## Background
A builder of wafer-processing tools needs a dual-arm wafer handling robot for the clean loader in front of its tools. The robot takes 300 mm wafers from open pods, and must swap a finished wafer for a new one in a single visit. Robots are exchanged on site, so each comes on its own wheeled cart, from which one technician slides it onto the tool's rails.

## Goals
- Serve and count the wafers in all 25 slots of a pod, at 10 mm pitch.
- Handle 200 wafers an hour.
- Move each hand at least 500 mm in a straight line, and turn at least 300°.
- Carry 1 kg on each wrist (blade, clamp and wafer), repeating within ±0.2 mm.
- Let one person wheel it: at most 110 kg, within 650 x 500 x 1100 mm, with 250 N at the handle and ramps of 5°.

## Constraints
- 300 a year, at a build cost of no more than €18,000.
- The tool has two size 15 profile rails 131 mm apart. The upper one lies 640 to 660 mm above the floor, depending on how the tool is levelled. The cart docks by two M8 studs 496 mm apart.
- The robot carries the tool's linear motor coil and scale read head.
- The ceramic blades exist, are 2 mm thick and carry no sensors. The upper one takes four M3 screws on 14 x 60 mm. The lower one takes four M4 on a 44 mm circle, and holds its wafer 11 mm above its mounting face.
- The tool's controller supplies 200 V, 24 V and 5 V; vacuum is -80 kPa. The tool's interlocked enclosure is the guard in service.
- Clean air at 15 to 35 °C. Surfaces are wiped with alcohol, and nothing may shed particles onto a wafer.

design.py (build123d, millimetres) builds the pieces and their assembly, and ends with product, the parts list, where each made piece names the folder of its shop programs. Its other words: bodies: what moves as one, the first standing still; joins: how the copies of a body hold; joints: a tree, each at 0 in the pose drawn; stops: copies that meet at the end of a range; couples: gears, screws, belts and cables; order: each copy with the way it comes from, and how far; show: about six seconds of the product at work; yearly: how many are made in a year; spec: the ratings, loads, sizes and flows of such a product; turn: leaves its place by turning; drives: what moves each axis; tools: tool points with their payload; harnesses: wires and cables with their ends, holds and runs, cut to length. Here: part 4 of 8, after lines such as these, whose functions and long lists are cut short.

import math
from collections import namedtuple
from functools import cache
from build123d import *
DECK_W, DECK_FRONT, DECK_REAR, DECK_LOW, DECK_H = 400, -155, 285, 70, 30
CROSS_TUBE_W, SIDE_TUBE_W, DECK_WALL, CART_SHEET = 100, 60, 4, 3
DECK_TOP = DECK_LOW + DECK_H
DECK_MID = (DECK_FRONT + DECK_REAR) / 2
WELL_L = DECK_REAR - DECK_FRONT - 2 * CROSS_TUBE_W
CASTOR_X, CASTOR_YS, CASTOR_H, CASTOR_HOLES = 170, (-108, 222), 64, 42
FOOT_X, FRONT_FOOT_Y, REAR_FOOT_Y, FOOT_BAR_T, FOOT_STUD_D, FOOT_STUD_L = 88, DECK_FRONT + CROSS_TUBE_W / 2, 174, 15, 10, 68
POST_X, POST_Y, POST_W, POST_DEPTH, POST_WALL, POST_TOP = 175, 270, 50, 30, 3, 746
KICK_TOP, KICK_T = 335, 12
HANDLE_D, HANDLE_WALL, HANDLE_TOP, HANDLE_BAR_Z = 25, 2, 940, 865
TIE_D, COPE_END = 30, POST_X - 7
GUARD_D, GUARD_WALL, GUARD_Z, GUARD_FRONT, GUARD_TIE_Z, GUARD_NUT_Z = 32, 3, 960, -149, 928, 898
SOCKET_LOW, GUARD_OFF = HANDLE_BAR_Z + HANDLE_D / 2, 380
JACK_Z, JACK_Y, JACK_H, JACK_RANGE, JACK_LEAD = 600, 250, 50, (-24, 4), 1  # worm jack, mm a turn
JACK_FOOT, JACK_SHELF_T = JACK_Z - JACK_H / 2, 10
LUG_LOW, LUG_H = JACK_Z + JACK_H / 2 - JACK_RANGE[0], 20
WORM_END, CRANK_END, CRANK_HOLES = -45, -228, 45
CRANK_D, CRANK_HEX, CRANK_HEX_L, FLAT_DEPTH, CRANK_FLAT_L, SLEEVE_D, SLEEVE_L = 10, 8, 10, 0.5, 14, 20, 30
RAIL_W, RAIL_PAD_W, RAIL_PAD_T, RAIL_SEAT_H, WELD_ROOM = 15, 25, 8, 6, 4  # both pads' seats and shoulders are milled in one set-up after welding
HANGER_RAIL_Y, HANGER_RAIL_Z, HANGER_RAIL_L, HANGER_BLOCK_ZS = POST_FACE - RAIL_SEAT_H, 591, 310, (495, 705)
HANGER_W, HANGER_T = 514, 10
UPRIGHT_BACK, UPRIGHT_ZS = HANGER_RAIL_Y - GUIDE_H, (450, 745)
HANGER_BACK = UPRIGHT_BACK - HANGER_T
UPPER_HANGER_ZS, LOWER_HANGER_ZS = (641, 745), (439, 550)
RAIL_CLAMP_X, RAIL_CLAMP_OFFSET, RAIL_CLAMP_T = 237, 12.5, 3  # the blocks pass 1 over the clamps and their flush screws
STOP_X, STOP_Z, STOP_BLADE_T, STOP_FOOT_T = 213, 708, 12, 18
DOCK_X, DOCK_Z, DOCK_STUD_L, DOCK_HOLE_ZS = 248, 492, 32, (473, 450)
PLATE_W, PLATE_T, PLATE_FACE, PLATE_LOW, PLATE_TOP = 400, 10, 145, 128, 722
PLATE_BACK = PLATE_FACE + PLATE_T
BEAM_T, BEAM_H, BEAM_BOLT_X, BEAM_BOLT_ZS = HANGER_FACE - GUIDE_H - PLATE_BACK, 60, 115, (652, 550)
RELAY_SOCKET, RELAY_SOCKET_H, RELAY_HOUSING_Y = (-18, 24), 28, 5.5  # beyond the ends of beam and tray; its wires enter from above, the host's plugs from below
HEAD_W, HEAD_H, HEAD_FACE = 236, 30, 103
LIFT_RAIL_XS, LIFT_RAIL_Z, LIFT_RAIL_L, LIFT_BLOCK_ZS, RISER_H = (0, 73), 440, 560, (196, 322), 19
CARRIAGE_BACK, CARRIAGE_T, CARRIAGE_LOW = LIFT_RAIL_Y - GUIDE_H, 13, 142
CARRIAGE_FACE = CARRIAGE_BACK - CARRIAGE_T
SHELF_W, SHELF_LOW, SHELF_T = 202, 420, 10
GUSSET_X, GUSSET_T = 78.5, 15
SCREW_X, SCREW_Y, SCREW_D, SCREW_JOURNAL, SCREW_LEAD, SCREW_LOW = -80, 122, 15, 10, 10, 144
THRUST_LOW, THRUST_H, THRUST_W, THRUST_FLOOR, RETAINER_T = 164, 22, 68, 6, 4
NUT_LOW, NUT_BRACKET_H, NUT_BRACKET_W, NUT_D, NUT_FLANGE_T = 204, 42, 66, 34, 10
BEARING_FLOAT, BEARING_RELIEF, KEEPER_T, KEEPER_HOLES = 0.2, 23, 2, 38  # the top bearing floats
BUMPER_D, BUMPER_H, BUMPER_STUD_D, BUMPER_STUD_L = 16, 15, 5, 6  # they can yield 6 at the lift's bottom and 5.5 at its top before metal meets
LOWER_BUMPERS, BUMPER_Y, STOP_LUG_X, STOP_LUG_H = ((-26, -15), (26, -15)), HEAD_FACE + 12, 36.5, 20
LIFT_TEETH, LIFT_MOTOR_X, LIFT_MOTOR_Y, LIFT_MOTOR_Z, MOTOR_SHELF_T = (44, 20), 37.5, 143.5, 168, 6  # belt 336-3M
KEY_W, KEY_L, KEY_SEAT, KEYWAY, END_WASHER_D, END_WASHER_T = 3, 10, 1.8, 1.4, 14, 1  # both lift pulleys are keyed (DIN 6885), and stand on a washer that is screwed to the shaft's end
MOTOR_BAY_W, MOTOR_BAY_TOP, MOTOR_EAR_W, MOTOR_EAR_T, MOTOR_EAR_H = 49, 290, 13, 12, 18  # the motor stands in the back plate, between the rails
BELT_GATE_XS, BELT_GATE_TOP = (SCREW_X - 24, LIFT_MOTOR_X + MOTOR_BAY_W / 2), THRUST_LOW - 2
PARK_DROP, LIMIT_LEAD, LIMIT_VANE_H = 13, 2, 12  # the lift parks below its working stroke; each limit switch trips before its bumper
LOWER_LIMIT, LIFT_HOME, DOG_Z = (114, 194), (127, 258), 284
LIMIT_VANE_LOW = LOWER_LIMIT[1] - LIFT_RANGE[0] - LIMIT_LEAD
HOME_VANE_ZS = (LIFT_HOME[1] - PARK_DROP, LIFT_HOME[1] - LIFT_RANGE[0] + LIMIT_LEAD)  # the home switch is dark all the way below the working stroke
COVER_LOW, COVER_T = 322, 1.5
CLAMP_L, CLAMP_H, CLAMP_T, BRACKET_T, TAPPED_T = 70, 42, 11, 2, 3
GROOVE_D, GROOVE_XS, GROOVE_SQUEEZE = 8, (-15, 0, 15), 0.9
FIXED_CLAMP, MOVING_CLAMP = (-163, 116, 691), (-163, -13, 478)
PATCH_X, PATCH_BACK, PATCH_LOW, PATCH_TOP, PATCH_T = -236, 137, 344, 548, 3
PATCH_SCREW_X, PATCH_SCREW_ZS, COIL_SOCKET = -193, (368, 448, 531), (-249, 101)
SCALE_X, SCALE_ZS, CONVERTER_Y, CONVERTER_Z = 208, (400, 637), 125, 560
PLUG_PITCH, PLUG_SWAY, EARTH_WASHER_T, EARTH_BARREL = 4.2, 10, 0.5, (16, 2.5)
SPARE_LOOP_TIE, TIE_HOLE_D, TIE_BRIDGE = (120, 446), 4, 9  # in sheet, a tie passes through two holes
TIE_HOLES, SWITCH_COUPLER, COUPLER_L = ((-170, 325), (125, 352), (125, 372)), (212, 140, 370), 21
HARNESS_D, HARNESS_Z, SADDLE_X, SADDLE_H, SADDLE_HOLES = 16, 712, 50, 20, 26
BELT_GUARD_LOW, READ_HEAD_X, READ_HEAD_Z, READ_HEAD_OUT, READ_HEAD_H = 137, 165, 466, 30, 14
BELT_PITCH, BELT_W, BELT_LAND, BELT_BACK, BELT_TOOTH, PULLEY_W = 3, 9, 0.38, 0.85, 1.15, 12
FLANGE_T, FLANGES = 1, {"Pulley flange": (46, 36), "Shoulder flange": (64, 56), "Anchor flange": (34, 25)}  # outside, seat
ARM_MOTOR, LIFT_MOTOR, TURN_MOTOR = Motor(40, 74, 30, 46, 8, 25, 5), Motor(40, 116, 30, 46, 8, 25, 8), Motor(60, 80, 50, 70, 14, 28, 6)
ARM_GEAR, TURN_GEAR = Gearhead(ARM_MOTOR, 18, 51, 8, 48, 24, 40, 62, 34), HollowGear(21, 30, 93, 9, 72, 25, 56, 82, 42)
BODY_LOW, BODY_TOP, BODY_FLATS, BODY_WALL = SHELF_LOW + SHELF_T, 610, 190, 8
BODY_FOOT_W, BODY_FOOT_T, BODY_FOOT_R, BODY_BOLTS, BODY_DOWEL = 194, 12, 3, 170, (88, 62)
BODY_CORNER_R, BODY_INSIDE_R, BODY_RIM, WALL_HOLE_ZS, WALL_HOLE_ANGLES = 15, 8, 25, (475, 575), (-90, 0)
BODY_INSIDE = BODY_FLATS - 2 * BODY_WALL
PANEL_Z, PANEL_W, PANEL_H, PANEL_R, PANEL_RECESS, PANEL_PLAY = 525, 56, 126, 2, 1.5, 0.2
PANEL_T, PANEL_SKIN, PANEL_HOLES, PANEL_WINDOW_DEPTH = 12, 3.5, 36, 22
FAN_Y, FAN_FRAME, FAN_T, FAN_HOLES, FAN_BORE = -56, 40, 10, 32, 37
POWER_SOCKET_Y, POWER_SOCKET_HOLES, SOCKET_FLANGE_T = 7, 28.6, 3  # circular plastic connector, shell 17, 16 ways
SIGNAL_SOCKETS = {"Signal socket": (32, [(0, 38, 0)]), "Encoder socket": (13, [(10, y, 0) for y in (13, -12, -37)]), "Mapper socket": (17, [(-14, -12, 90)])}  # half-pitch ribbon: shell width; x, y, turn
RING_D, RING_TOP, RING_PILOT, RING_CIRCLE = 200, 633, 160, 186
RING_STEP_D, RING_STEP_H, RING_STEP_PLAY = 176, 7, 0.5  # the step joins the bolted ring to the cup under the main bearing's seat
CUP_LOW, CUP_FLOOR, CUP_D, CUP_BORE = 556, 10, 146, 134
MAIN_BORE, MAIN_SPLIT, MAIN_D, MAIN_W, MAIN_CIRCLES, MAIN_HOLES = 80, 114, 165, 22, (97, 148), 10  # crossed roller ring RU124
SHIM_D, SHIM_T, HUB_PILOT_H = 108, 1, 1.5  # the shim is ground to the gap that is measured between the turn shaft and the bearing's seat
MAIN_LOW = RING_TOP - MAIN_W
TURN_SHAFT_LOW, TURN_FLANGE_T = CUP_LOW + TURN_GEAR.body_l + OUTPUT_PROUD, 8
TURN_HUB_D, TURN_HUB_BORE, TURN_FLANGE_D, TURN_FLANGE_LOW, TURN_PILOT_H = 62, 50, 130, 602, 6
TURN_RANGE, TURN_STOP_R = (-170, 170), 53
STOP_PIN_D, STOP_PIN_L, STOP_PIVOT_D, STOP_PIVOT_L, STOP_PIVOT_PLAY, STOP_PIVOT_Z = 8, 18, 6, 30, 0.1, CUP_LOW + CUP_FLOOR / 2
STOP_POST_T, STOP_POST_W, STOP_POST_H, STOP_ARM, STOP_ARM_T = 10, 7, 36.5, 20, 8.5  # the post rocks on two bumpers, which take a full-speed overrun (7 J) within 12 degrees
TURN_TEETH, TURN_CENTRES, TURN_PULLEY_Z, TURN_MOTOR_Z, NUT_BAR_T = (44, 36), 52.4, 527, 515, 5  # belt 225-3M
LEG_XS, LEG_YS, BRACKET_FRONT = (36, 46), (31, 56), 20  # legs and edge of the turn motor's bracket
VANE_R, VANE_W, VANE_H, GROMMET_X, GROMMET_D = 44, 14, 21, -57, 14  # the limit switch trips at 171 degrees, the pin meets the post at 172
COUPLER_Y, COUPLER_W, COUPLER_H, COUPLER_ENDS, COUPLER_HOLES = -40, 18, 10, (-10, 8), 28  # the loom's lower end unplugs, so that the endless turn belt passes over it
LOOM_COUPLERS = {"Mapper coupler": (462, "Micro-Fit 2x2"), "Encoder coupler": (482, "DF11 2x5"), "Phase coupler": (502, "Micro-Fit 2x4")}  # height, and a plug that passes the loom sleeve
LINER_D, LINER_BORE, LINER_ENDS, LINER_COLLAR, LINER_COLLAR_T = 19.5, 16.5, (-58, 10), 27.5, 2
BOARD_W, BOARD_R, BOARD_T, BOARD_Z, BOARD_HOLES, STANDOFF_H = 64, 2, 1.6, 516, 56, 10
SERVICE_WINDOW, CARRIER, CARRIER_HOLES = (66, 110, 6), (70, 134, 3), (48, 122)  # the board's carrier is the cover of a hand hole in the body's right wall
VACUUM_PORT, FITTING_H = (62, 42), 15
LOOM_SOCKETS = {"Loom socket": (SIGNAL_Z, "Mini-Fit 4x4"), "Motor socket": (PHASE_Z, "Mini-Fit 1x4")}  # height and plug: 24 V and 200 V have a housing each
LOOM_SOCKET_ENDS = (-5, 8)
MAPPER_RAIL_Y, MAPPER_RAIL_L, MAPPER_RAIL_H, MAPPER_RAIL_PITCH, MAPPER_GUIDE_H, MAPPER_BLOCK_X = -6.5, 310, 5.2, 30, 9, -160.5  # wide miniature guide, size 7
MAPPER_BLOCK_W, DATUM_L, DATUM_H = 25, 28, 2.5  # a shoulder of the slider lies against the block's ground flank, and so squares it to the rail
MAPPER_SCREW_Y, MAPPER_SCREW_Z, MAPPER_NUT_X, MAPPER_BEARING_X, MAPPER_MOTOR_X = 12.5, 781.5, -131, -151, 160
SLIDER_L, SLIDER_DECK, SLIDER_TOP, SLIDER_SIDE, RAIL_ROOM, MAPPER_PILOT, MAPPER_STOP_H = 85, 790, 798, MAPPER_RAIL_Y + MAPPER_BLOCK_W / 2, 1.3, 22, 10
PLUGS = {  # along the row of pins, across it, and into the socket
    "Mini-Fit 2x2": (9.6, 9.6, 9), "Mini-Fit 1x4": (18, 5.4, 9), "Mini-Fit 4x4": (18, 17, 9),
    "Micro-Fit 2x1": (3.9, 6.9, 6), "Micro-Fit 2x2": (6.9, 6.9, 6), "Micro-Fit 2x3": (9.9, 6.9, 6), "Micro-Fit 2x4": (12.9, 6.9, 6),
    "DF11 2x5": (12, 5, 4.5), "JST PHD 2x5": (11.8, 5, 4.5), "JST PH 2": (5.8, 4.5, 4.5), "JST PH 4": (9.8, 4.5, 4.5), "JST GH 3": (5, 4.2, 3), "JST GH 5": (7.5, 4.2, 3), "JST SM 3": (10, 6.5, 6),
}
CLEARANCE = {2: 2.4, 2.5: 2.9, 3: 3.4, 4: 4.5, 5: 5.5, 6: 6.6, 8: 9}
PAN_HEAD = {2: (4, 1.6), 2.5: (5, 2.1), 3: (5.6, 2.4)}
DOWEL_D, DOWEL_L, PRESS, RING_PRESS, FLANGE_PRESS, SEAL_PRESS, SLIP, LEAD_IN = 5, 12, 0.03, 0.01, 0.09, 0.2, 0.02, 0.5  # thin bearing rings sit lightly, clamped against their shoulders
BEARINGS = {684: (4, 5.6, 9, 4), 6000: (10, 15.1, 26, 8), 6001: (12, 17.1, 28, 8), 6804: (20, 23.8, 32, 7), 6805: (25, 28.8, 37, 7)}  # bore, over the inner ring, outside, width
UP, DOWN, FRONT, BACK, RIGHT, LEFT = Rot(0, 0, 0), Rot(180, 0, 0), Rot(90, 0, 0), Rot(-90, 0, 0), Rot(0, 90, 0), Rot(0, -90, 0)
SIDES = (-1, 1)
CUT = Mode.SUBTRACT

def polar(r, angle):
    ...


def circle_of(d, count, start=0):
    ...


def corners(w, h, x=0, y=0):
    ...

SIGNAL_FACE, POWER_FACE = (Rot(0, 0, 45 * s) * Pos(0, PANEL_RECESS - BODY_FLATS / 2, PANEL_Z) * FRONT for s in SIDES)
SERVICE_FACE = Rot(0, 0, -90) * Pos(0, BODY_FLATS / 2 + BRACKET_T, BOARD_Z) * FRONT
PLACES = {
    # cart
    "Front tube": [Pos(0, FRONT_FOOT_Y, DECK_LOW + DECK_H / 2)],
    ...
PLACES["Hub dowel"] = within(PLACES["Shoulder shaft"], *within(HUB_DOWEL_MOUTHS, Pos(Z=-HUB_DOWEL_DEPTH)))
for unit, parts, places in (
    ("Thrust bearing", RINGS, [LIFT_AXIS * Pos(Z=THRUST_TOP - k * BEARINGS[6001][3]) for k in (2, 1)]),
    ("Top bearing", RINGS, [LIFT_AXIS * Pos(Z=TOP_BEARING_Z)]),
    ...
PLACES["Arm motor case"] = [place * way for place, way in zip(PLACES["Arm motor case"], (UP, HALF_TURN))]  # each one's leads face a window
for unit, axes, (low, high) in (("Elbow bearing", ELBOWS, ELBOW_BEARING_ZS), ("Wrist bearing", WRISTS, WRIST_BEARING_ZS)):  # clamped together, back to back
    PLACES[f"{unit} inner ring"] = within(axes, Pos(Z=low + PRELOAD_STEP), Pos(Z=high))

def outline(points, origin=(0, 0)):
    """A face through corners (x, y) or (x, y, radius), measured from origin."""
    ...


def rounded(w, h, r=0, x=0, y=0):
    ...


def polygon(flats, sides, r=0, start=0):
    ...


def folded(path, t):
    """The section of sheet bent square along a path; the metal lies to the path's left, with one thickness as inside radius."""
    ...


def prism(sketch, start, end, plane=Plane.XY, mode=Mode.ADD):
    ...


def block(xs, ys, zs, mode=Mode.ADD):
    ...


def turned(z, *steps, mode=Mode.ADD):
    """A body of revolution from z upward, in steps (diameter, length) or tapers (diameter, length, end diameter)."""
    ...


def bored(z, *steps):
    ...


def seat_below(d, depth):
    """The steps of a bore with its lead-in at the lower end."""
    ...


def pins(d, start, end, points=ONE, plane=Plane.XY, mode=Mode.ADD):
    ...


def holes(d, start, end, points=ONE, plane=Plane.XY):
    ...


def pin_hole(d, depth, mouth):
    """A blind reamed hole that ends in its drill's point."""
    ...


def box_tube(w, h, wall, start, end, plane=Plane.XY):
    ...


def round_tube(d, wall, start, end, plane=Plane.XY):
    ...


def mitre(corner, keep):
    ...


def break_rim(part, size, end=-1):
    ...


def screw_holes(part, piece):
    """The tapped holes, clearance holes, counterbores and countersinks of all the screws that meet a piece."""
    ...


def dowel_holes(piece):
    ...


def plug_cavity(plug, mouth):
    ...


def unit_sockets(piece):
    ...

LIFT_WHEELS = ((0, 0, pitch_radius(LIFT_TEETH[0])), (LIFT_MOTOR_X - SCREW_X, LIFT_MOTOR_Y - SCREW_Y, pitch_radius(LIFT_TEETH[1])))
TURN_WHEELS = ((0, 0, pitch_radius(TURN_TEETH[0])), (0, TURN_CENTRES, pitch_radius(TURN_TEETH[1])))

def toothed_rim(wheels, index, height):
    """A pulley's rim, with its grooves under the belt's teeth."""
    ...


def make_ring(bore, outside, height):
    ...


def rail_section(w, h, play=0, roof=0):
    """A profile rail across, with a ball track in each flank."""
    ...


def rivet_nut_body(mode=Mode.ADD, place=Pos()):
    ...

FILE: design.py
def make_power_socket():
    contacts = [(3.85 * (k + shift), 3.3 * row) for row, shift, ks in ((2, 0.25, (-1, 0)), (1, -0.25, (-1, 0, 1, 2)), (0, 0.25, (-2, -1, 0, 1)), (-1, -0.25, (-1, 0, 1, 2)), (-2, 0.25, (-1, 0))) for k in ks]
    with BuildPart() as socket:
        prism(rounded(36.5, 36.5, 3.5), 0, SOCKET_FLANGE_T)
        turned(-14, (24, 14), (26, 11), (24.5, 3))
        holes(20.5, 4, 14)
        with BuildSketch(Plane.XY.offset(6)):
            for angle, w in ((90, 3), (-5, 1.6), (-56, 1.6), (192, 1.6), (226, 1.6)):
                with Locations(polar(10, angle)):
                    Rectangle(2.6, w, rotation=angle)
        extrude(amount=8, mode=CUT)
        holes(3.2, 1, 4, contacts)
        pins(1.6, 1, 10, contacts[:-1])
        screw_holes(socket, "Power socket")
    return socket.part


def make_coil_socket():
    with BuildPart() as socket:
        prism(rounded(32, 32, 3), 0, SOCKET_FLANGE_T)
        turned(-12, (20, 12), (23, 18), (24, 6), (22, 16, 18), (15, 10))
        block((-6, 6), (-13, 13), (40, 48))  # cable clamp
        pins(PAN_HEAD[2.5][0], -6 - PAN_HEAD[2.5][1], -6, [(10 * s, 44) for s in SIDES], Plane.YZ)  # its two screws
        screw_holes(socket, "Coil socket")
    return socket.part


def d_shell(w, h):
    return outline([(-w / 2, h / 2, 1.2), (-w / 2 + 1.2, -h / 2, 1.2), (w / 2 - 1.2, -h / 2, 1.2), (w / 2, h / 2, 1.2)])


def make_ribbon_socket(piece):
    w = SIGNAL_SOCKETS[piece][0]
    with BuildPart() as socket:
        prism(rounded(w + 14, 10, 1.5), 0, 1.5)
        prism(rounded(w, 7, 1.5), -9, 0)
        prism(d_shell(w + 1, 8), 1.5, 7)
        prism(d_shell(w - 0.4, 6.6), 2, 7, mode=CUT)
        prism(rounded(w - 5, 2), 2, 6)
        screw_holes(socket, piece)
    return socket.part


def make_relay_socket():
    with BuildPart() as socket:
        prism(rounded(29, 24, 2), 0, 2)
        prism(rounded(12, 22, 1), -12, 0)
        for s in SIDES:
            prism(rounded(12, 9, 1, 0, s * RELAY_HOUSING_Y), 2, RELAY_SOCKET_H)
            prism(rounded(10.4, 8, 0.5, 0, s * RELAY_HOUSING_Y), -12, -3, mode=CUT)  # mouth
            with BuildSketch(Plane.XY.offset(RELAY_SOCKET_H)):  # wire entries
                with Locations((0, s * RELAY_HOUSING_Y)), GridLocations(2.5, 2.5, 4, 3):
                    Rectangle(1.7, 1.7)
            extrude(amount=-4, mode=CUT)
        screw_holes(socket, "Relay socket")
    return socket.part


def make_loom_coupler(piece):
    """A panel socket for one of the loom's lower plugs"""
    back, mouth = COUPLER_ENDS
    with BuildPart() as coupler:
        prism(rounded(COUPLER_HOLES + 7, COUPLER_H, 2), 0, 2)
        prism(rounded(COUPLER_W, COUPLER_H, 1), back, mouth)
        plug_cavity(LOOM_COUPLERS[piece][1], Pos(Z=mouth))
        screw_holes(coupler, piece)
    return coupler.part


def make_loom_socket(piece):
    (back, mouth), plug = LOOM_SOCKET_ENDS, LOOM_SOCKETS[piece][1]
    h = PLUGS[plug][1] + 1.4
    with BuildPart() as socket:
        prism(rounded(35, min(h, 12), 2), 0, 2)
        prism(rounded(20, h, 1), back, mouth)
        plug_cavity(plug, Pos(Z=mouth))
        screw_holes(socket, piece)
    return socket.part


def make_switch_coupler():
    """The in-line socket that the lift switches plug into; its wires enter at z = 0."""
    with BuildPart() as coupler:
        prism(rounded(12, 5, 0.5), 0, COUPLER_L)
        unit_sockets("Switch coupler")
    return coupler.part


def make_harness_plug(columns, rows):
    """A nylon plug with crimp contacts; the wires enter at z = 0."""
    w, h = PLUG_PITCH * columns + 2, PLUG_PITCH * rows + 2
    with BuildPart() as plug:
        prism(rounded(w, h, 0.5), 0, 12)
        prism(rounded(w + 2, h + 2, 0.5), 12, 24)
        block((-2, 2), (h / 2, h / 2 + 3), (8, 20))  # latch
        with BuildSketch(Plane.XY.offset(16)):
            with GridLocations(PLUG_PITCH, PLUG_PITCH, columns, rows):
                Rectangle(3.4, 3.4)
        extrude(amount=8, mode=CUT)
    return plug.part


def make_signal_plug():
    with BuildPart() as plug:
        prism(outline([(-9, 0, 1), (9, 0, 1), (9, 11), (18, 11, 2), (18, 34), (-18, 34), (-18, 11, 2), (-9, 11)]), -6.5, 6.5, Plane.XZ)
        prism(d_shell(34, 9), 34, 39)
        prism(d_shell(32.6, 7.6), 35, 39, mode=CUT)
    return plug.part


def make_fan():
    with BuildPart() as fan:
        prism(rounded(FAN_FRAME, FAN_FRAME, 5), 0, FAN_T)
        holes(FAN_BORE, 0, FAN_T)
        pins(20, 0, FAN_T - 1)
        round_tube(30, 1.5, 0, 1.5)  # finger guard
        for w, h in ((FAN_FRAME, 2), (2, FAN_FRAME)):
            prism(rounded(w, h), 0, 1.5)
        with Locations(*(Rot(0, 0, 360 * k / 7) * Pos(13, 0, 5.5) * Rot(35, 0, 0) for k in range(7))):
            Box(9, 8, 1)
        screw_holes(fan, "Fan")
    return fan.part


def make_main_inner_ring():
    with BuildPart() as ring:
        turned(0, (MAIN_SPLIT, 6), (MAIN_SPLIT + 10, MAIN_W - 12), (MAIN_SPLIT, 6))
        holes(MAIN_BORE, 0, MAIN_W)
        screw_holes(ring, "Main bearing inner ring")
    return ring.part


def make_main_outer_ring():
    with BuildPart() as ring:
        pins(MAIN_D, 0, MAIN_W)
        bored(0, (MAIN_SPLIT + 0.1, 5.95), (MAIN_SPLIT + 10.1, MAIN_W - 11.9), (MAIN_SPLIT + 0.1, 6))
        screw_holes(ring, "Main bearing outer ring")
    return ring.part


def make_mapper_block():
    with BuildPart() as guide:
        block((-MAPPER_BLOCK_W / 2, MAPPER_BLOCK_W / 2), (-20.5, 20.5), (1.9, MAPPER_GUIDE_H))
        prism(rail_section(14, MAPPER_RAIL_H, 0.04), -21, 21, Plane.XZ, CUT)
        screw_holes(guide, "Mapper block")
    return guide.part


def make_mapper_motor_case():
    with BuildPart() as case:
        prism(rounded(27, 27, 4), -25, 0)
        prism(rounded(28, 28, 2), -6, 0)
        prism(rounded(28, 28, 3), -33, -25)
        pins(MAPPER_PILOT, 0, 2)
        bored(-26.1, (16.1, 20.2), (6.1, 8))
        unit_sockets("Mapper motor case")
        screw_holes(case, "Mapper motor case")
    return case.part


def make_mapper_screw():
    with BuildPart() as screw:
        turned(-26, (16, 20), (6, 5 + MAPPER_MOTOR_X - MAPPER_BEARING_X), (5, 1), (4, 5))
    return screw.part


def make_mapper_nut():
    with BuildPart() as nut:
        turned(-18, (13, 18), (10, 8))
        holes(6.1, -18, 8)
    return nut.part


def make_fibre_head():
    with BuildPart() as head:
        prism(outline([(0, -6), (10, -6), (12, -2), (21, -2), (21, 2), (12, 2), (10, 6), (0, 6)]), 0, 3)
        screw_holes(head, "Fibre head")
    return head.part


def make_sensor_tip():
    with BuildPart() as tip:
        turned(-8, (3, 8), (4.5, 1.5), (1.5, 8))
    return tip.part


# ---------------------------------------------------------------- cart


def make_rear_tube():
    with BuildPart() as tube:
        box_tube(CROSS_TUBE_W, DECK_H, DECK_WALL, CART_SHEET - DECK_W / 2, DECK_W / 2 - CART_SHEET, Plane.YZ)
    return tube.part


def make_front_tube():
    with BuildPart() as tube:
        box_tube(CROSS_TUBE_W, DECK_H, DECK_WALL, CART_SHEET - DECK_W / 2, DECK_W / 2 - CART_SHEET, Plane.YZ)
        with GridLocations(2 * FOOT_X, 0, 2, 1):
            Hole(5.5)
    return tube.part


def make_side_tube():
    with BuildPart() as tube:
        box_tube(SIDE_TUBE_W, DECK_H, DECK_WALL, -WELL_L / 2, WELL_L / 2, Plane.XZ)
    return tube.part


def make_deck_cap():
    with BuildPart() as cap:
        with BuildSketch():
            RectangleRounded(DECK_H, CROSS_TUBE_W, DECK_WALL + 1)
        extrude(amount=CART_SHEET)
    return cap.part


def make_deck_floor():
    with BuildPart() as floor:
        with BuildSketch():
            RectangleRounded(DECK_W - 2 * SIDE_TUBE_W + 16, WELL_L + 16, 3)
            with Locations(*((s * FOOT_X, REAR_FOOT_Y - DECK_MID) for s in SIDES)):
                Circle(5.5, mode=CUT)
        extrude(amount=CART_SHEET)
    return floor.part


def make_castor_pad():
    with BuildPart() as pad:
        with BuildSketch():
            RectangleRounded(56, 56, 3)
        extrude(amount=DECK_LOW - CASTOR_H)
        screw_holes(pad, "Castor pad")
    return pad.part


def make_foot_bar():
    with BuildPart() as bar:
        with BuildSketch():
            RectangleRounded(206, 70, 3)
            with GridLocations(2 * FOOT_X, 0, 2, 1):
                Circle(FOOT_STUD_D / 2, mode=CUT)  # M10: the feet screw down to the floor
        extrude(amount=FOOT_BAR_T)
    return bar.part


def make_post():
    with BuildPart() as post:
        box_tube(POST_W, POST_DEPTH, POST_WALL, 0, POST_TOP - DECK_TOP)
        holes(14, -POST_W, POST_W, [(0, JACK_Z - DECK_TOP)], Plane.YZ)
        for place in PLACES["Rivet nut"]:
            rivet_nut_body(CUT, PLACES["Post"][0].inverse() * place)
        screw_holes(post, "Post")
    return post.part


def make_post_cap():
    with BuildPart() as cap:
        with BuildSketch():
            RectangleRounded(POST_W, POST_DEPTH, 4)
            Circle(3, mode=CUT)  # vent
        extrude(amount=CART_SHEET)
    return cap.part


def make_kick_plate():
    with BuildPart() as plate:
        with BuildSketch():
            Rectangle(DECK_W, KICK_TOP - DECK_TOP, align=(Align.CENTER, Align.MIN))
        extrude(amount=KICK_T)
    return plate.part

def make_cart_panel():
    window_top = LUG_LOW + LUG_H + JACK_RANGE[1]  # the jack's upper stop
    half = [(10, JACK_FOOT - 28, 3), (10, JACK_FOOT - 10), (46, JACK_FOOT - 10), (46, window_top, 3)]
    with BuildPart() as panel:
        with BuildSketch():
            Rectangle(DECK_W, POST_TOP - KICK_TOP, align=(Align.CENTER, Align.MIN))
        extrude(amount=CART_SHEET)
        prism(outline(half + [(-x, *rest) for x, *rest in reversed(half)], (0, KICK_TOP)), 0, CART_SHEET, mode=CUT)
        for s in SIDES:  # the rail pads stand on the posts
            prism(rounded(RAIL_PAD_W + 2 * WELD_ROOM, HANGER_RAIL_L + 2 * WELD_ROOM, 3, s * POST_X, HANGER_RAIL_Z - KICK_TOP), 0, CART_SHEET, mode=CUT)
    return panel.part


def rail_seat(w, seat, shoulder):
    """The section of a bar that carries a rail, which lies against its shoulder."""
    return outline([(-w / 2, 0), (w / 2, 0), (w / 2, shoulder), (RAIL_W / 2, shoulder), (RAIL_W / 2, seat), (-w / 2, seat)])


def make_rail_pad():
    with BuildPart() as pad:
        prism(rail_seat(RAIL_PAD_W, RAIL_SEAT_H, RAIL_PAD_T), -HANGER_RAIL_L / 2, HANGER_RAIL_L / 2, Plane.XZ)
        screw_holes(pad, "Rail pad")
    return pad.part


def make_jack_shelf():
    with BuildPart() as shelf:
        with BuildSketch():
            Rectangle(2 * POST_X - POST_W, POST_DEPTH)
            with Locations((0, JACK_Y - POST_Y)):
                RectangleRounded(88, 40, 5)
                Circle(9, mode=CUT)
        extrude(amount=-JACK_SHELF_T)
        screw_holes(shelf, "Jack shelf")
    return shelf.part


def make_handle_post():
    with BuildPart() as post:
        round_tube(HANDLE_D, HANDLE_WALL, 0, HANDLE_TOP - POST_TOP - CART_SHEET)
    return post.part


def coped_tube(d, upright_d):
    """A cross tube whose ends are notched to the uprights."""
    with BuildPart() as tube:
        round_tube(d, HANDLE_WALL, -COPE_END, COPE_END, Plane.YZ)
        with GridLocations(2 * POST_X, 0, 2, 1):
            Hole(upright_d / 2)
    return tube.part


def make_handle_bar():
    return coped_tube(HANDLE_D, HANDLE_D)


def make_guard_tie():
    return coped_tube(TIE_D, GUARD_D)


def make_guard_front_tube():
    with BuildPart() as tube:
        round_tube(GUARD_D, GUARD_WALL, -POST_X - GUARD_D, POST_X + GUARD_D, Plane.YZ)
        for s in SIDES:
            mitre((s * POST_X, 0, 0), (-s, -1, 0))
    return tube.part


def make_guard_left_tube():
    length = POST_Y - GUARD_FRONT
    with BuildPart() as tube:
        round_tube(GUARD_D, GUARD_WALL, -length - GUARD_D, GUARD_D, Plane.XZ)
        mitre((0, 0, 0), (-1, 1, 0))
        mitre((0, length, 0), (0, -1, 1))
    return tube.part


def make_guard_right_tube():
    left = make_guard_left_tube()
    with BuildPart() as tube:
        mirror(left, Plane.YZ)
    return tube.part


def make_guard_socket():
    with BuildPart() as socket:
        round_tube(GUARD_D, GUARD_WALL, SOCKET_LOW - GUARD_Z, GUARD_D)
        mitre((0, 0, 0), (0, 1, -1))
        holes(8.5, -GUARD_D, GUARD_D, [(0, GUARD_NUT_Z - GUARD_Z)], Plane.YZ)
    return socket.part


def make_guard_nut():
    with BuildPart() as nut:
        prism(rounded(14, 14, 1), 0, 6.5)
        Hole(4)
    return nut.part


# ---------------------------------------------------------------- jack and hanger


def make_jack_lug():
    with BuildPart() as lug:
        block((-25, 25), (HANGER_BACK - JACK_Y, 12), (0, LUG_H))
        Hole(5)
        screw_holes(lug, "Jack lug")
    return lug.part


def make_crank_shaft():
    length = WORM_END - CRANK_END
    with BuildPart() as shaft:
        pins(CRANK_D, 0, length - CRANK_HEX_L)
        prism(polygon(CRANK_HEX, 6), length - CRANK_HEX_L, length)  # takes an 8 mm socket
        block((CRANK_D / 2 - FLAT_DEPTH, CRANK_D), (-CRANK_D, CRANK_D), (0, CRANK_FLAT_L), CUT)
    return shaft.part


def make_crank_sleeve():
    with BuildPart() as sleeve:
        Cylinder(SLEEVE_D / 2, SLEEVE_L)
        Hole((CRANK_D + SLIP) / 2)
        screw_holes(sleeve, "Crank sleeve")
    return sleeve.part


def make_hanger_upright():
    with BuildPart() as upright:
        with BuildSketch():
            Rectangle(POST_W, UPRIGHT_ZS[1] - UPRIGHT_ZS[0], align=(Align.CENTER, Align.MIN))
        extrude(amount=HANGER_T)
        screw_holes(upright, "Hanger upright")
    return upright.part


def make_upper_hanger():
    with BuildPart() as hanger:
        with BuildSketch() as face:
            Rectangle(HANGER_W, UPPER_HANGER_ZS[1] - UPPER_HANGER_ZS[0], align=(Align.CENTER, Align.MIN))
            chamfer(face.vertices().group_by(Axis.Y)[-1], 4)
        extrude(amount=HANGER_T)
        screw_holes(hanger, "Upper hanger")
    return hanger.part


def make_lower_hanger():
    low, top = LOWER_HANGER_ZS
    with BuildPart() as hanger:
        with BuildSketch() as face:
            Rectangle(HANGER_W, top - low, align=(Align.CENTER, Align.MIN))
            chamfer(face.vertices().group_by(Axis.Y)[0], 4)
        extrude(amount=HANGER_T)
        holes(8, 0, HANGER_T, [(s * DOCK_X, DOCK_Z - low) for s in SIDES])
        holes(6.6, 0, HANGER_T, [(s * DOCK_X, z - low) for s in SIDES for z in DOCK_HOLE_ZS])
        screw_holes(hanger, "Lower hanger")
    return hanger.part


def make_rail_clamp():
    with BuildPart() as clamp:
        with BuildSketch():
            RectangleRounded(40, 10, 1)
        extrude(amount=RAIL_CLAMP_T)
        screw_holes(clamp, "Rail clamp")
    return clamp.part


def make_right_stop():
    with BuildPart() as stop:
        prism(outline([(0, -18), (0, 20), (-50, 20, 2), (-50, -74, 2), (-31, -74, 2), (-31, -18, 4)]), 0, STOP_BLADE_T, Plane.YZ)
        block((STOP_BLADE_T, 36), (-STOP_FOOT_T, 0), (-18, 18))
        screw_holes(stop, "Right stop")
    return stop.part


def make_left_stop():
    right = make_right_stop()
    with BuildPart() as stop:
        mirror(right, Plane.YZ)
    return stop.part


# ---------------------------------------------------------------- lift


def traverse_beam(piece, length):
    with BuildPart() as beam:
        with BuildSketch():
            Rectangle(length, BEAM_H)
        extrude(amount=BEAM_T)
        screw_holes(beam, piece)
    return beam.part


def make_upper_beam():
    return traverse_beam("Upper beam", 2 * STOP_X)  # the stops are pushed against its ends before their screws are tightened


def make_lower_beam():
    return traverse_beam("Lower beam", PLATE_W)


def make_back_plate():
    half, head, top = PLATE_W / 2, HEAD_W / 2, PLATE_TOP + HEAD_H
    (left, right), bay = BELT_GATE_XS, LIFT_MOTOR_X - MOTOR_BAY_W / 2
    belt_gate = [(left, PLATE_LOW), (left, BELT_GATE_TOP, 6), (bay, BELT_GATE_TOP), (bay, MOTOR_BAY_TOP, 6), (right, MOTOR_BAY_TOP, 6), (right, PLATE_LOW)]
    edge = [(half, PLATE_LOW, 2), (half, PLATE_TOP, 4), (head, PLATE_TOP, 6), (head, top), (-head, top), (-head, PLATE_TOP, 6), (-half, PLATE_TOP, 4), (-half, PLATE_LOW, 2)]
    with BuildPart() as plate:
        prism(outline(belt_gate + edge, (0, PLATE_LOW)), 0, PLATE_T)
        holes(3, 0, PLATE_T, [(x, z - PLATE_LOW) for x, z in TIE_HOLES])  # M3 for cable ties
        dowel_holes("Back plate")
        screw_holes(plate, "Back plate")
    return plate.part


def make_cable_tray():
    with BuildPart() as tray:
        prism(folded([(0, 22), (0, 0), (62, 0), (62, 13)], BRACKET_T), -195, 195, Plane.YZ)
        screw_holes(tray, "Cable tray")
    return tray.part


def make_relay_bracket():
    with BuildPart() as bracket:
        prism(folded([(0, 20), (0, 0), (40, 0)], TAPPED_T), RELAY_SOCKET[0] - 16, 20, Plane.YZ)
        prism(rounded(12.4, 22.4, 1, *RELAY_SOCKET), 0, TAPPED_T, mode=CUT)
        screw_holes(bracket, "Relay bracket")
    return bracket.part


def make_rail_riser():
    with BuildPart() as riser:
        prism(rail_seat(22, RISER_H, RISER_H + 2.5), -LIFT_RAIL_L / 2, LIFT_RAIL_L / 2, Plane.XZ)
        screw_holes(riser, "Rail riser")
    return riser.part


def make_head_block():
    axis, (_, _, seat, width) = [(SCREW_X, SCREW_Y - PLATE_FACE)], BEARINGS[6000]
    with BuildPart() as head:
        block((-HEAD_W / 2, HEAD_W / 2), (HEAD_FACE - PLATE_FACE, 0), (0, HEAD_H))
        holes(seat, 0, width + 2 * BEARING_FLOAT, axis)  # H7 for a 6000 bearing
        holes(BEARING_RELIEF, 0, 14, axis)
        holes(BUMPER_STUD_D, 0, BUMPER_STUD_L + 2, [(STOP_LUG_X, BUMPER_Y - PLATE_FACE)])
        dowel_holes("Head block")
        screw_holes(head, "Head block")
    return head.part


def make_bearing_keeper():
    with BuildPart() as keeper:
        with BuildSketch():
            RectangleRounded(KEEPER_HOLES + 11, 32, 5)
            Circle(BEARING_RELIEF / 2, mode=CUT)
        extrude(amount=KEEPER_T)
        screw_holes(keeper, "Bearing keeper")
    return keeper.part


def make_thrust_block():
    with BuildPart() as thrust:
        block((-THRUST_W / 2, THRUST_W / 2), (CARRIAGE_FACE - SCREW_Y, PLATE_FACE - SCREW_Y), (0, THRUST_H))
        chamfer(thrust.edges().filter_by(Axis.Z).group_by(Axis.Y)[0], 8)
        bored(0, (BEARING_RELIEF, THRUST_FLOOR), (BEARINGS[6001][2], THRUST_H))  # H7 for two 6001 bearings
        holes(BUMPER_STUD_D, THRUST_H - BUMPER_STUD_L - 2, THRUST_H, LOWER_BUMPERS)
        dowel_holes("Thrust block")
        screw_holes(thrust, "Thrust block")
    return thrust.part


def make_thrust_retainer():
    with BuildPart() as retainer:
        pins(43, 0, RETAINER_T)
        Hole(BEARING_RELIEF / 2)
        screw_holes(retainer, "Thrust retainer")
    return retainer.part


def make_thrust_spacer():
    return make_ring(12.1, 16.5, THRUST_FLOOR)


def make_nut_bracket():
    with BuildPart() as bracket:
        block((-NUT_BRACKET_W / 2, NUT_BRACKET_W / 2), (CARRIAGE_BACK - SCREW_Y, PLATE_FACE - SCREW_Y - 2), (0, NUT_BRACKET_H))
        Hole(NUT_D / 2 + 0.05)
        screw_holes(bracket, "Nut bracket")
    return bracket.part


def flanged_pulley(piece, wheels, bore, flange="Pulley flange", wheel=0, width=PULLEY_W, foot=FLANGE_T):
    """The pulley that guides a belt, with a seat for a flange on each face."""
    with BuildPart() as pulley:
        toothed_rim(wheels, wheel, width)
        pins(FLANGES[flange][1] + FLANGE_PRESS, -foot, width + FLANGE_T)
        Hole(bore / 2)
        screw_holes(pulley, piece)
    return pulley.part


def keyway(bore):
    block((0, bore / 2 + KEYWAY), (-KEY_W / 2, KEY_W / 2), (-FLANGE_T, PULLEY_W + FLANGE_T), CUT)


def make_screw_pulley():
    plain = flanged_pulley("Screw pulley", LIFT_WHEELS, SCREW_JOURNAL)
    with BuildPart() as pulley:
        add(plain)
        keyway(SCREW_JOURNAL)
    return pulley.part


def belt_flange(piece):
    outside, seat = FLANGES[piece]
    with BuildPart() as flange:
        turned(0, (outside - 4, 0.4, outside), (outside, FLANGE_T - 0.4))  # the taper leads the belt in
        Hole(seat / 2)
    return flange.part


def make_pulley_flange():
    return belt_flange("Pulley flange")


def motor_pulley(piece, wheels, motor):
    with BuildPart() as pulley:
        toothed_rim(wheels, 1, PULLEY_W)
        Hole(motor.shaft / 2)
        screw_holes(pulley, piece)
    return pulley.part


def make_motor_pulley():
    plain = motor_pulley("Motor pulley", LIFT_WHEELS, LIFT_MOTOR)
    with BuildPart() as pulley:
        add(plain)
        pins(END_WASHER_D, -FLANGE_T, 0)
        Hole(LIFT_MOTOR.shaft / 2)
        keyway(LIFT_MOTOR.shaft)
    return pulley.part


def motor_slots(motor, screw_d, y, turn):
    """Slots for a motor's pilot and screws, in which it slides to tension its belt."""
    with BuildSketch(mode=Mode.PRIVATE) as slots:
        with Locations((0, y)):
            SlotCenterToCenter(2, motor.pilot + 0.2, rotation=turn)
            with Locations(*circle_of(motor.circle, 4, 45)):
                SlotCenterToCenter(2, CLEARANCE[screw_d], rotation=turn)
    return slots.sketch


def make_motor_bracket():
    bay, axis = MOTOR_BAY_W / 2, LIFT_MOTOR_Y - PLATE_BACK
    side = [(bay - 3.5, axis - LIFT_MOTOR.frame / 2, 1), (bay - 3.5, 0, 3.5), (bay + MOTOR_EAR_W, 0), (bay + MOTOR_EAR_W, MOTOR_EAR_T)]
    with BuildPart() as bracket:
        prism(outline(side + [(-x, *rest) for x, *rest in reversed(side)]), -MOTOR_SHELF_T, 0)
        for s in SIDES:
            block((s * bay, s * (bay + MOTOR_EAR_W)), (0, MOTOR_EAR_T), (0, MOTOR_EAR_H))
        prism(motor_slots(LIFT_MOTOR, 4, axis, 0), -MOTOR_SHELF_T, 0, mode=CUT)
        screw_holes(bracket, "Motor bracket")
    return bracket.part


def make_belt_guard():
    """Shuts the belt's gate from behind, and reaches under both its runs."""
    (left, right), top = BELT_GATE_XS, SCREW_LOW + PULLEY_W + FLANGE_T - BELT_GUARD_LOW
    with BuildPart() as guard:
        prism(folded([(CARRIAGE_BACK + 2 - PLATE_BACK, 0), (COVER_T, 0), (COVER_T, top)], COVER_T), SCREW_X + 24, right - 1, Plane.YZ)
        block((left - 14, right + 14), (0, COVER_T), (3 * COVER_T, top))
        screw_holes(guard, "Belt guard")
    return guard.part


def make_stop_lug():
    with BuildPart() as lug:
        with BuildSketch():
            Rectangle(20, STOP_LUG_H)
        extrude(amount=22)
        screw_holes(lug, "Stop lug")
    return lug.part


def make_carriage():
    half, ear = SHELF_W / 2 - 1, SCREW_X - NUT_BRACKET_W / 2 - 2
    edge = [(-41, CARRIAGE_LOW), (half, CARRIAGE_LOW), (half, SHELF_LOW), (-half, SHELF_LOW), (-half, 256, 6), (ear, 256), (ear, NUT_LOW), (-41, NUT_LOW, 6)]
    with BuildPart() as carriage:
        prism(outline(edge, (0, CARRIAGE_LOW)), 0, CARRIAGE_T)
        holes(3.3, 0, CARRIAGE_T, [(x, z - CARRIAGE_LOW) for x, z in ((-28, 357), (1, 357), (11, 346), (-23, 284))])
        screw_holes(carriage, "Carriage")
    return carriage.part


def gusset(piece, low):
    reach, web, drop = -BODY_FOOT_W / 2 - CARRIAGE_FACE, -49, low - SHELF_LOW
    with BuildPart() as plate:
        prism(outline([(0, 0), (reach, 0), (reach, web + 19), (reach + 19, web), (web, web, 30), (web, drop + 17), (web + 17, drop), (0, drop)]), -GUSSET_T / 2, GUSSET_T / 2, Plane.YZ)
        holes(5, -web - 8, -web, [(0, -97), (0, -170)], Plane.XZ)  # M5
        holes(3.3, -GUSSET_T, GUSSET_T, [(reach + 21, -35)], Plane.YZ)
        screw_holes(plate, piece)
    return plate.part


def make_left_gusset():
    return gusset("Left gusset", NUT_LOW)


def make_right_gusset():
    return gusset("Right gusset", CARRIAGE_LOW)


def make_shelf():
    with BuildPart() as shelf:
        with BuildSketch():
            RectangleRounded(SHELF_W, SHELF_W, 2)
            with Locations((0, FAN_Y)):
                Circle(FAN_BORE / 2, mode=CUT)  # the body breathes out downward
        extrude(amount=SHELF_T)
        break_rim(shelf, LEAD_IN)
        holes(5, 0, SHELF_T, [VACUUM_PORT])  # M5 for a tube fitting on each side
        dowel_holes("Shelf")
        screw_holes(shelf, "Shelf")
    return shelf.part


def make_lift_dog():
    foot, home_low, home_top = (z - DOG_Z for z in (LIMIT_VANE_LOW, *HOME_VANE_ZS))
    with BuildPart() as dog:
        prism(outline([(24, -9), (62, -9), (99, -50), (99, foot), (109, foot), (109, home_top + 5), (70, 9), (24, 9)]), -BRACKET_T, 0, Plane.XZ)
        for x, low, top in ((LOWER_LIMIT[0], foot, foot + LIMIT_VANE_H), (LIFT_HOME[0], home_low, home_top)):
            prism(folded([(99, 0), (x + BRACKET_T / 2, 0), (x + BRACKET_T / 2, 27)], BRACKET_T), low, top)
        screw_holes(dog, "Lift dog")
    return dog.part


def make_screw_cover():
    with BuildPart() as cover:
        prism(folded([(COVER_T, HEAD_FACE - PLATE_FACE), (COVER_T, 0), (-14, 0)], COVER_T), 0, PLATE_TOP - COVER_LOW - 0.5)
        screw_holes(cover, "Screw cover")
    return cover.part


def make_fixed_cable_bracket():
    reach = FIXED_CLAMP[0] - CLAMP_L / 2 + HEAD_W / 2
    with BuildPart() as bracket:
        prism(folded([(reach, -TAPPED_T), (0, -TAPPED_T), (0, 28)], TAPPED_T), -CLAMP_H / 2, CLAMP_H / 2)
        block((-TAPPED_T, 0), (TAPPED_T + 1, 28), (CLAMP_H / 2, PLATE_TOP + HEAD_H - FIXED_CLAMP[2]))
        screw_holes(bracket, "Fixed cable bracket")
    return bracket.part


def make_moving_cable_bracket():
    reach, low = MOVING_CLAMP[0] - CLAMP_L / 2 + SHELF_W / 2, SHELF_LOW - MOVING_CLAMP[2]
    with BuildPart() as bracket:
        prism(folded([(reach, -TAPPED_T), (0, -TAPPED_T), (0, 10)], TAPPED_T), -CLAMP_H / 2, CLAMP_H / 2)
        prism(outline([(5, low), (63, low, 2), (63, -10), (34, CLAMP_H / 2), (5, CLAMP_H / 2)]), -TAPPED_T, 0, Plane.YZ)
        screw_holes(bracket, "Moving cable bracket")
    return bracket.part


def clamp_half(piece, side):
    with BuildPart() as half:
        block((-CLAMP_L / 2, CLAMP_L / 2), (-CLAMP_H / 2, CLAMP_H / 2), (0, side * CLAMP_T))
        holes(GROOVE_D, -CLAMP_H, CLAMP_H, [(x, -side * GROOVE_SQUEEZE) for x in GROOVE_XS], Plane.XZ)
        screw_holes(half, piece)
    return half.part


def make_cable_clamp():
    return clamp_half("Cable clamp", 1)


def make_cable_clamp_back():
    return clamp_half("Cable clamp back", -1)


def make_patch_bracket():
    low = PATCH_LOW - PATCH_TOP
    with BuildPart() as bracket:
        prism(folded([(0, low), (0, 0), (-59, 0)], PATCH_T), 0, 31, Plane.YZ)
        prism(outline([(31, low), (49, low, 3), (49, -9, 3), (31, -9)]), 0, PATCH_T, Plane.XZ)
        prism(outline([(0, -59), (0, -12), (-31, -12, 3), (-31, -59, 3)]), -PATCH_T, 0)
        holes(20.5, -PATCH_T, 0, [(COIL_SOCKET[0] - PATCH_X, COIL_SOCKET[1] - PATCH_BACK)])
        with BuildSketch(Plane.XZ):  # cut-outs for the harness plugs
            for z, w, h in ((-31, 13, 11), (-68, 13, 11), (-110, 10, 12), (-146, 19, 16), (-186, 14, 20)):
                with Locations((16, z)):
                    Rectangle(w, h)
                    Rectangle(w / 2, h + 6)
        extrude(amount=PATCH_T, mode=CUT)
        screw_holes(bracket, "Patch bracket")
    return bracket.part


def make_scale_bracket():
    with BuildPart() as bracket:
        prism(folded([(0, -33), (0, 0), (-22, 0)], COVER_T), 0, SCALE_ZS[1] - SCALE_ZS[0])
        y, z = SPARE_LOOP_TIE
        holes(TIE_HOLE_D, -COVER_T, 0, [(y - PLATE_FACE + s * TIE_BRIDGE / 2, z - SCALE_ZS[0]) for s in SIDES], Plane.YZ)
        screw_holes(bracket, "Scale bracket")
    return bracket.part


def make_read_head_bracket():
    with BuildPart() as bracket:
        prism(folded([(0, 28), (0, 0), (READ_HEAD_OUT + 7, 0)], TAPPED_T), -19, 19, Plane.YZ)
        screw_holes(bracket, "Read head bracket")
    return bracket.part


def make_harness_clamp():
    half, r = SADDLE_HOLES / 2 + 5, HARNESS_D / 2
    side = [(r, HARNESS_D, r), (r, 0), (half, 0), (half, SADDLE_H, 1)]
    with BuildPart() as clamp:
        prism(outline(side + [(-y, *rest) for y, *rest in reversed(side)]), -5, 5, Plane.YZ)
        screw_holes(clamp, "Harness clamp")
    return clamp.part


def make_plug_plate():
    with BuildPart() as plate:
        with BuildSketch():
            RectangleRounded(72, 30, 1)
        extrude(amount=COVER_T)
        screw_holes(plate, "Plug plate")
    return plate.part


# ---------------------------------------------------------------- body


def housing_hollow(low=0):
    """The cored room under the housing's rim"""
    with BuildPart(mode=Mode.PRIVATE) as hollow:
        prism(polygon(BODY_INSIDE, 8, BODY_INSIDE_R, 22.5), low, BODY_TOP - BODY_LOW - BODY_RIM)
        fillet(hollow.faces().sort_by(Axis.Z)[-1].edges(), 4)
    return hollow.part


def hand_hole():
    return Pos(Z=-BODY_LOW) * SERVICE_FACE * rounded(*SERVICE_WINDOW)


def make_housing():
    height = BODY_TOP - BODY_LOW
    with BuildPart() as housing:
        prism(rounded(BODY_FOOT_W, BODY_FOOT_W, BODY_FOOT_R), 0, BODY_FOOT_T)
        prism(polygon(BODY_FLATS, 8, BODY_CORNER_R, 22.5), BODY_FOOT_T, height)
        add(housing_hollow(), mode=CUT)
        holes(RING_PILOT, 0, height)
        holes(RING_STEP_D + 2 * RING_STEP_PLAY, height - RING_STEP_H - RING_STEP_PLAY, height)
        for face in (SIGNAL_FACE, POWER_FACE):
            prism(rounded(PANEL_W, PANEL_H, PANEL_R), PANEL_RECESS - PANEL_WINDOW_DEPTH, PANEL_RECESS, Plane(Pos(Z=-BODY_LOW) * face), CUT)
        extrude(hand_hole(), amount=PANEL_WINDOW_DEPTH, mode=CUT)
        for angle in WALL_HOLE_ANGLES:  # M4 for the earth and cable ties
            holes(4, BODY_INSIDE / 2, BODY_FLATS / 2, [(0, z - BODY_LOW) for z in WALL_HOLE_ZS], Plane(Rot(0, 0, angle) * FRONT))
        dowel_holes("Housing")
        screw_holes(housing, "Housing")
    return housing.part


def panel_blank():
    """A plate that fills a window of the housing and hangs from its rim; the pocket behind thins it for the sockets."""
    prism(rounded(PANEL_W - 2 * PANEL_PLAY, PANEL_H - PANEL_PLAY, PANEL_R, 0, PANEL_PLAY / 2), -PANEL_T, 0)
    prism(rounded(PANEL_W - 6, PANEL_H - 20, 6, 0, -4), -PANEL_T, -PANEL_SKIN, mode=CUT)


def make_power_panel():
    with BuildPart() as panel:
        panel_blank()
        with Locations((0, POWER_SOCKET_Y)):
            Hole(12.25)
        screw_holes(panel, "Power panel")
    return panel.part


def make_signal_panel():
    with BuildPart() as panel:
        panel_blank()
        with BuildSketch():
            for w, spots in SIGNAL_SOCKETS.values():
                for x, y, turn in spots:
                    with Locations((x, y)):
                        RectangleRounded(w + 0.6, 7.6, 1.6, rotation=turn)
        extrude(amount=-BODY_WALL, mode=CUT)
        screw_holes(panel, "Signal panel")
    return panel.part


def make_board_carrier():
    """Comes off from outside with the board on it, and so opens the body for its wiring, the fan and the turn belt."""
    with BuildPart() as carrier:
        prism(rounded(*CARRIER), 0, BRACKET_T)
        holes(4.2, 0, BRACKET_T, corners(BOARD_HOLES, BOARD_HOLES))  # for M3 clinch standoffs
        screw_holes(carrier, "Board carrier")
    return carrier.part


def make_relay_board():
    with BuildPart() as board:
        with BuildSketch():
            RectangleRounded(BOARD_W, BOARD_W, BOARD_R)
            with GridLocations(BOARD_HOLES, BOARD_HOLES, 2, 2):
                Circle(1.6, mode=CUT)
        extrude(amount=BOARD_T)
    return board.part


def stop_slot():
    """The stop post rocks in this slot"""
    return rounded(STOP_POST_T + 0.6, 26, STOP_POST_T / 2 + 0.3, TURN_STOP_R)


def make_bearing_housing():
    pilot, floor = RING_PILOT - 0.15, MAIN_LOW - CUP_LOW
    with BuildPart() as housing:
        turned(0, (CUP_D, BODY_TOP - CUP_LOW - 16), (pilot - 2, 1, pilot), (pilot, 15 - RING_STEP_H), (RING_STEP_D, RING_STEP_H), (RING_D, RING_TOP - BODY_TOP))
        bored(0, (TURN_GEAR.body, CUP_FLOOR), (CUP_BORE, floor - CUP_FLOOR), (MAIN_D, MAIN_W - LEAD_IN), (MAIN_D, LEAD_IN, MAIN_D + 2 * LEAD_IN))  # both seats H7
        holes(GROMMET_D, 0, CUP_FLOOR, [(GROMMET_X, 0)])
        prism(stop_slot(), 0, CUP_FLOOR, mode=CUT)
        pin_hole(STOP_PIVOT_D - PRESS, STOP_PIVOT_L + 1, Pos(CUP_D / 2, 0, STOP_PIVOT_Z - CUP_LOW) * RIGHT)
        screw_holes(housing, "Bearing housing")
    return housing.part

def make_turn_shaft():
    neck, seat = TURN_FLANGE_LOW - TURN_SHAFT_LOW, MAIN_LOW - TURN_SHAFT_LOW
    with BuildPart() as shaft:
        turned(-HUB_PILOT_H, (TURN_HUB_D, neck + HUB_PILOT_H), (TURN_FLANGE_D, TURN_FLANGE_T),
               (MAIN_BORE - SLIP, SHIM_T + TURN_PILOT_H - 1), (MAIN_BORE - SLIP, 1, MAIN_BORE - 2 * LEAD_IN))
        bored(-HUB_PILOT_H, *seat_below(TURN_GEAR.output, HUB_PILOT_H))  # H7: centres the shaft on the reducer's output
        bored(0, (LINER_COLLAR + 0.5, LINER_COLLAR_T + 0.1), (LINER_D + 0.1, TURN_FLANGE_T - LINER_COLLAR_T - 0.1), (TURN_HUB_BORE, seat))
        holes(STOP_PIN_D - PRESS, neck, seat, [(-TURN_STOP_R, 0)])
        screw_holes(shaft, "Turn shaft")
    return shaft.part


def make_main_bearing_shim():
    with BuildPart() as shim:
        pins(SHIM_D, 0, SHIM_T)
        Hole(MAIN_BORE / 2 + 0.2)
        screw_holes(shim, "Main bearing shim")
    return shim.part


def make_turn_stop_post():
    seat, tip = CUP_LOW + CUP_FLOOR + BUMPER_H - STOP_PIVOT_Z, STOP_ARM + 6
    half = [(STOP_PIVOT_D, -STOP_PIVOT_D, 5), (9, seat, 2.6), (tip, seat), (tip, seat + STOP_ARM_T, 2), (STOP_POST_W / 2, seat + STOP_ARM_T, 2.6), (STOP_POST_W / 2, STOP_POST_H, 1)]
    with BuildPart() as post:
        prism(outline(half + [(-y, *rest) for y, *rest in reversed(half)]), -STOP_POST_T / 2, STOP_POST_T / 2, Plane.YZ)
        holes(STOP_PIVOT_D + STOP_PIVOT_PLAY, -STOP_POST_T, STOP_POST_T, plane=Plane.YZ)
        holes(BUMPER_STUD_D, seat, seat + STOP_ARM_T, circle_of(2 * STOP_ARM, 2, 90))
    return post.part


def make_turn_vane():
    with BuildPart() as vane:
        prism(folded([(20.5, 0), (-COVER_T / 2, 0), (-COVER_T / 2, -VANE_H)], COVER_T), -VANE_W / 2, VANE_W / 2, Plane.YZ)
        screw_holes(vane, "Turn vane")
    return vane.part


def make_turn_pulley():
    return flanged_pulley("Turn pulley", TURN_WHEELS, TURN_GEAR.shaft)


def make_turn_motor_pulley():
    return motor_pulley("Turn motor pulley", TURN_WHEELS, TURN_MOTOR)


def make_turn_motor_bracket():
    side = [(LEG_XS[1], BRACKET_FRONT, 3), (LEG_XS[1], LEG_YS[1] + 4, 5), (30, TURN_CENTRES + 32, 5)]
    with BuildPart() as bracket:
        prism(outline(side + [(-x, *rest) for x, *rest in reversed(side)]), 0, MOTOR_SHELF_T)
        for s in SIDES:
            block([s * x for x in LEG_XS], LEG_YS, (0, CUP_LOW - TURN_MOTOR_Z))
        prism(motor_slots(TURN_MOTOR, 5, TURN_CENTRES, 90), 0, MOTOR_SHELF_T, mode=CUT)
        screw_holes(bracket, "Turn motor bracket")
    return bracket.part


def make_nut_bar():
    with BuildPart() as bar:
        with BuildSketch():
            SlotOverall(TURN_MOTOR.frame + 2, 12, rotation=90)
        extrude(amount=NUT_BAR_T)
        screw_holes(bar, "Nut bar")
    return bar.part


def make_loom_sleeve():
    """Turns with the output and keeps the loom off the gear's fast hollow input."""
    low, high = LINER_ENDS
    with BuildPart() as sleeve:
        turned(low, (LINER_D, -low), (LINER_COLLAR, LINER_COLLAR_T), (LINER_D, high - LINER_COLLAR_T))
        bored(low, (LINER_D - 1.6, 2, LINER_BORE), (LINER_BORE, high - low - 4), (LINER_BORE, 2, LINER_D - 1.6))  # both mouths flare
    return sleeve.part
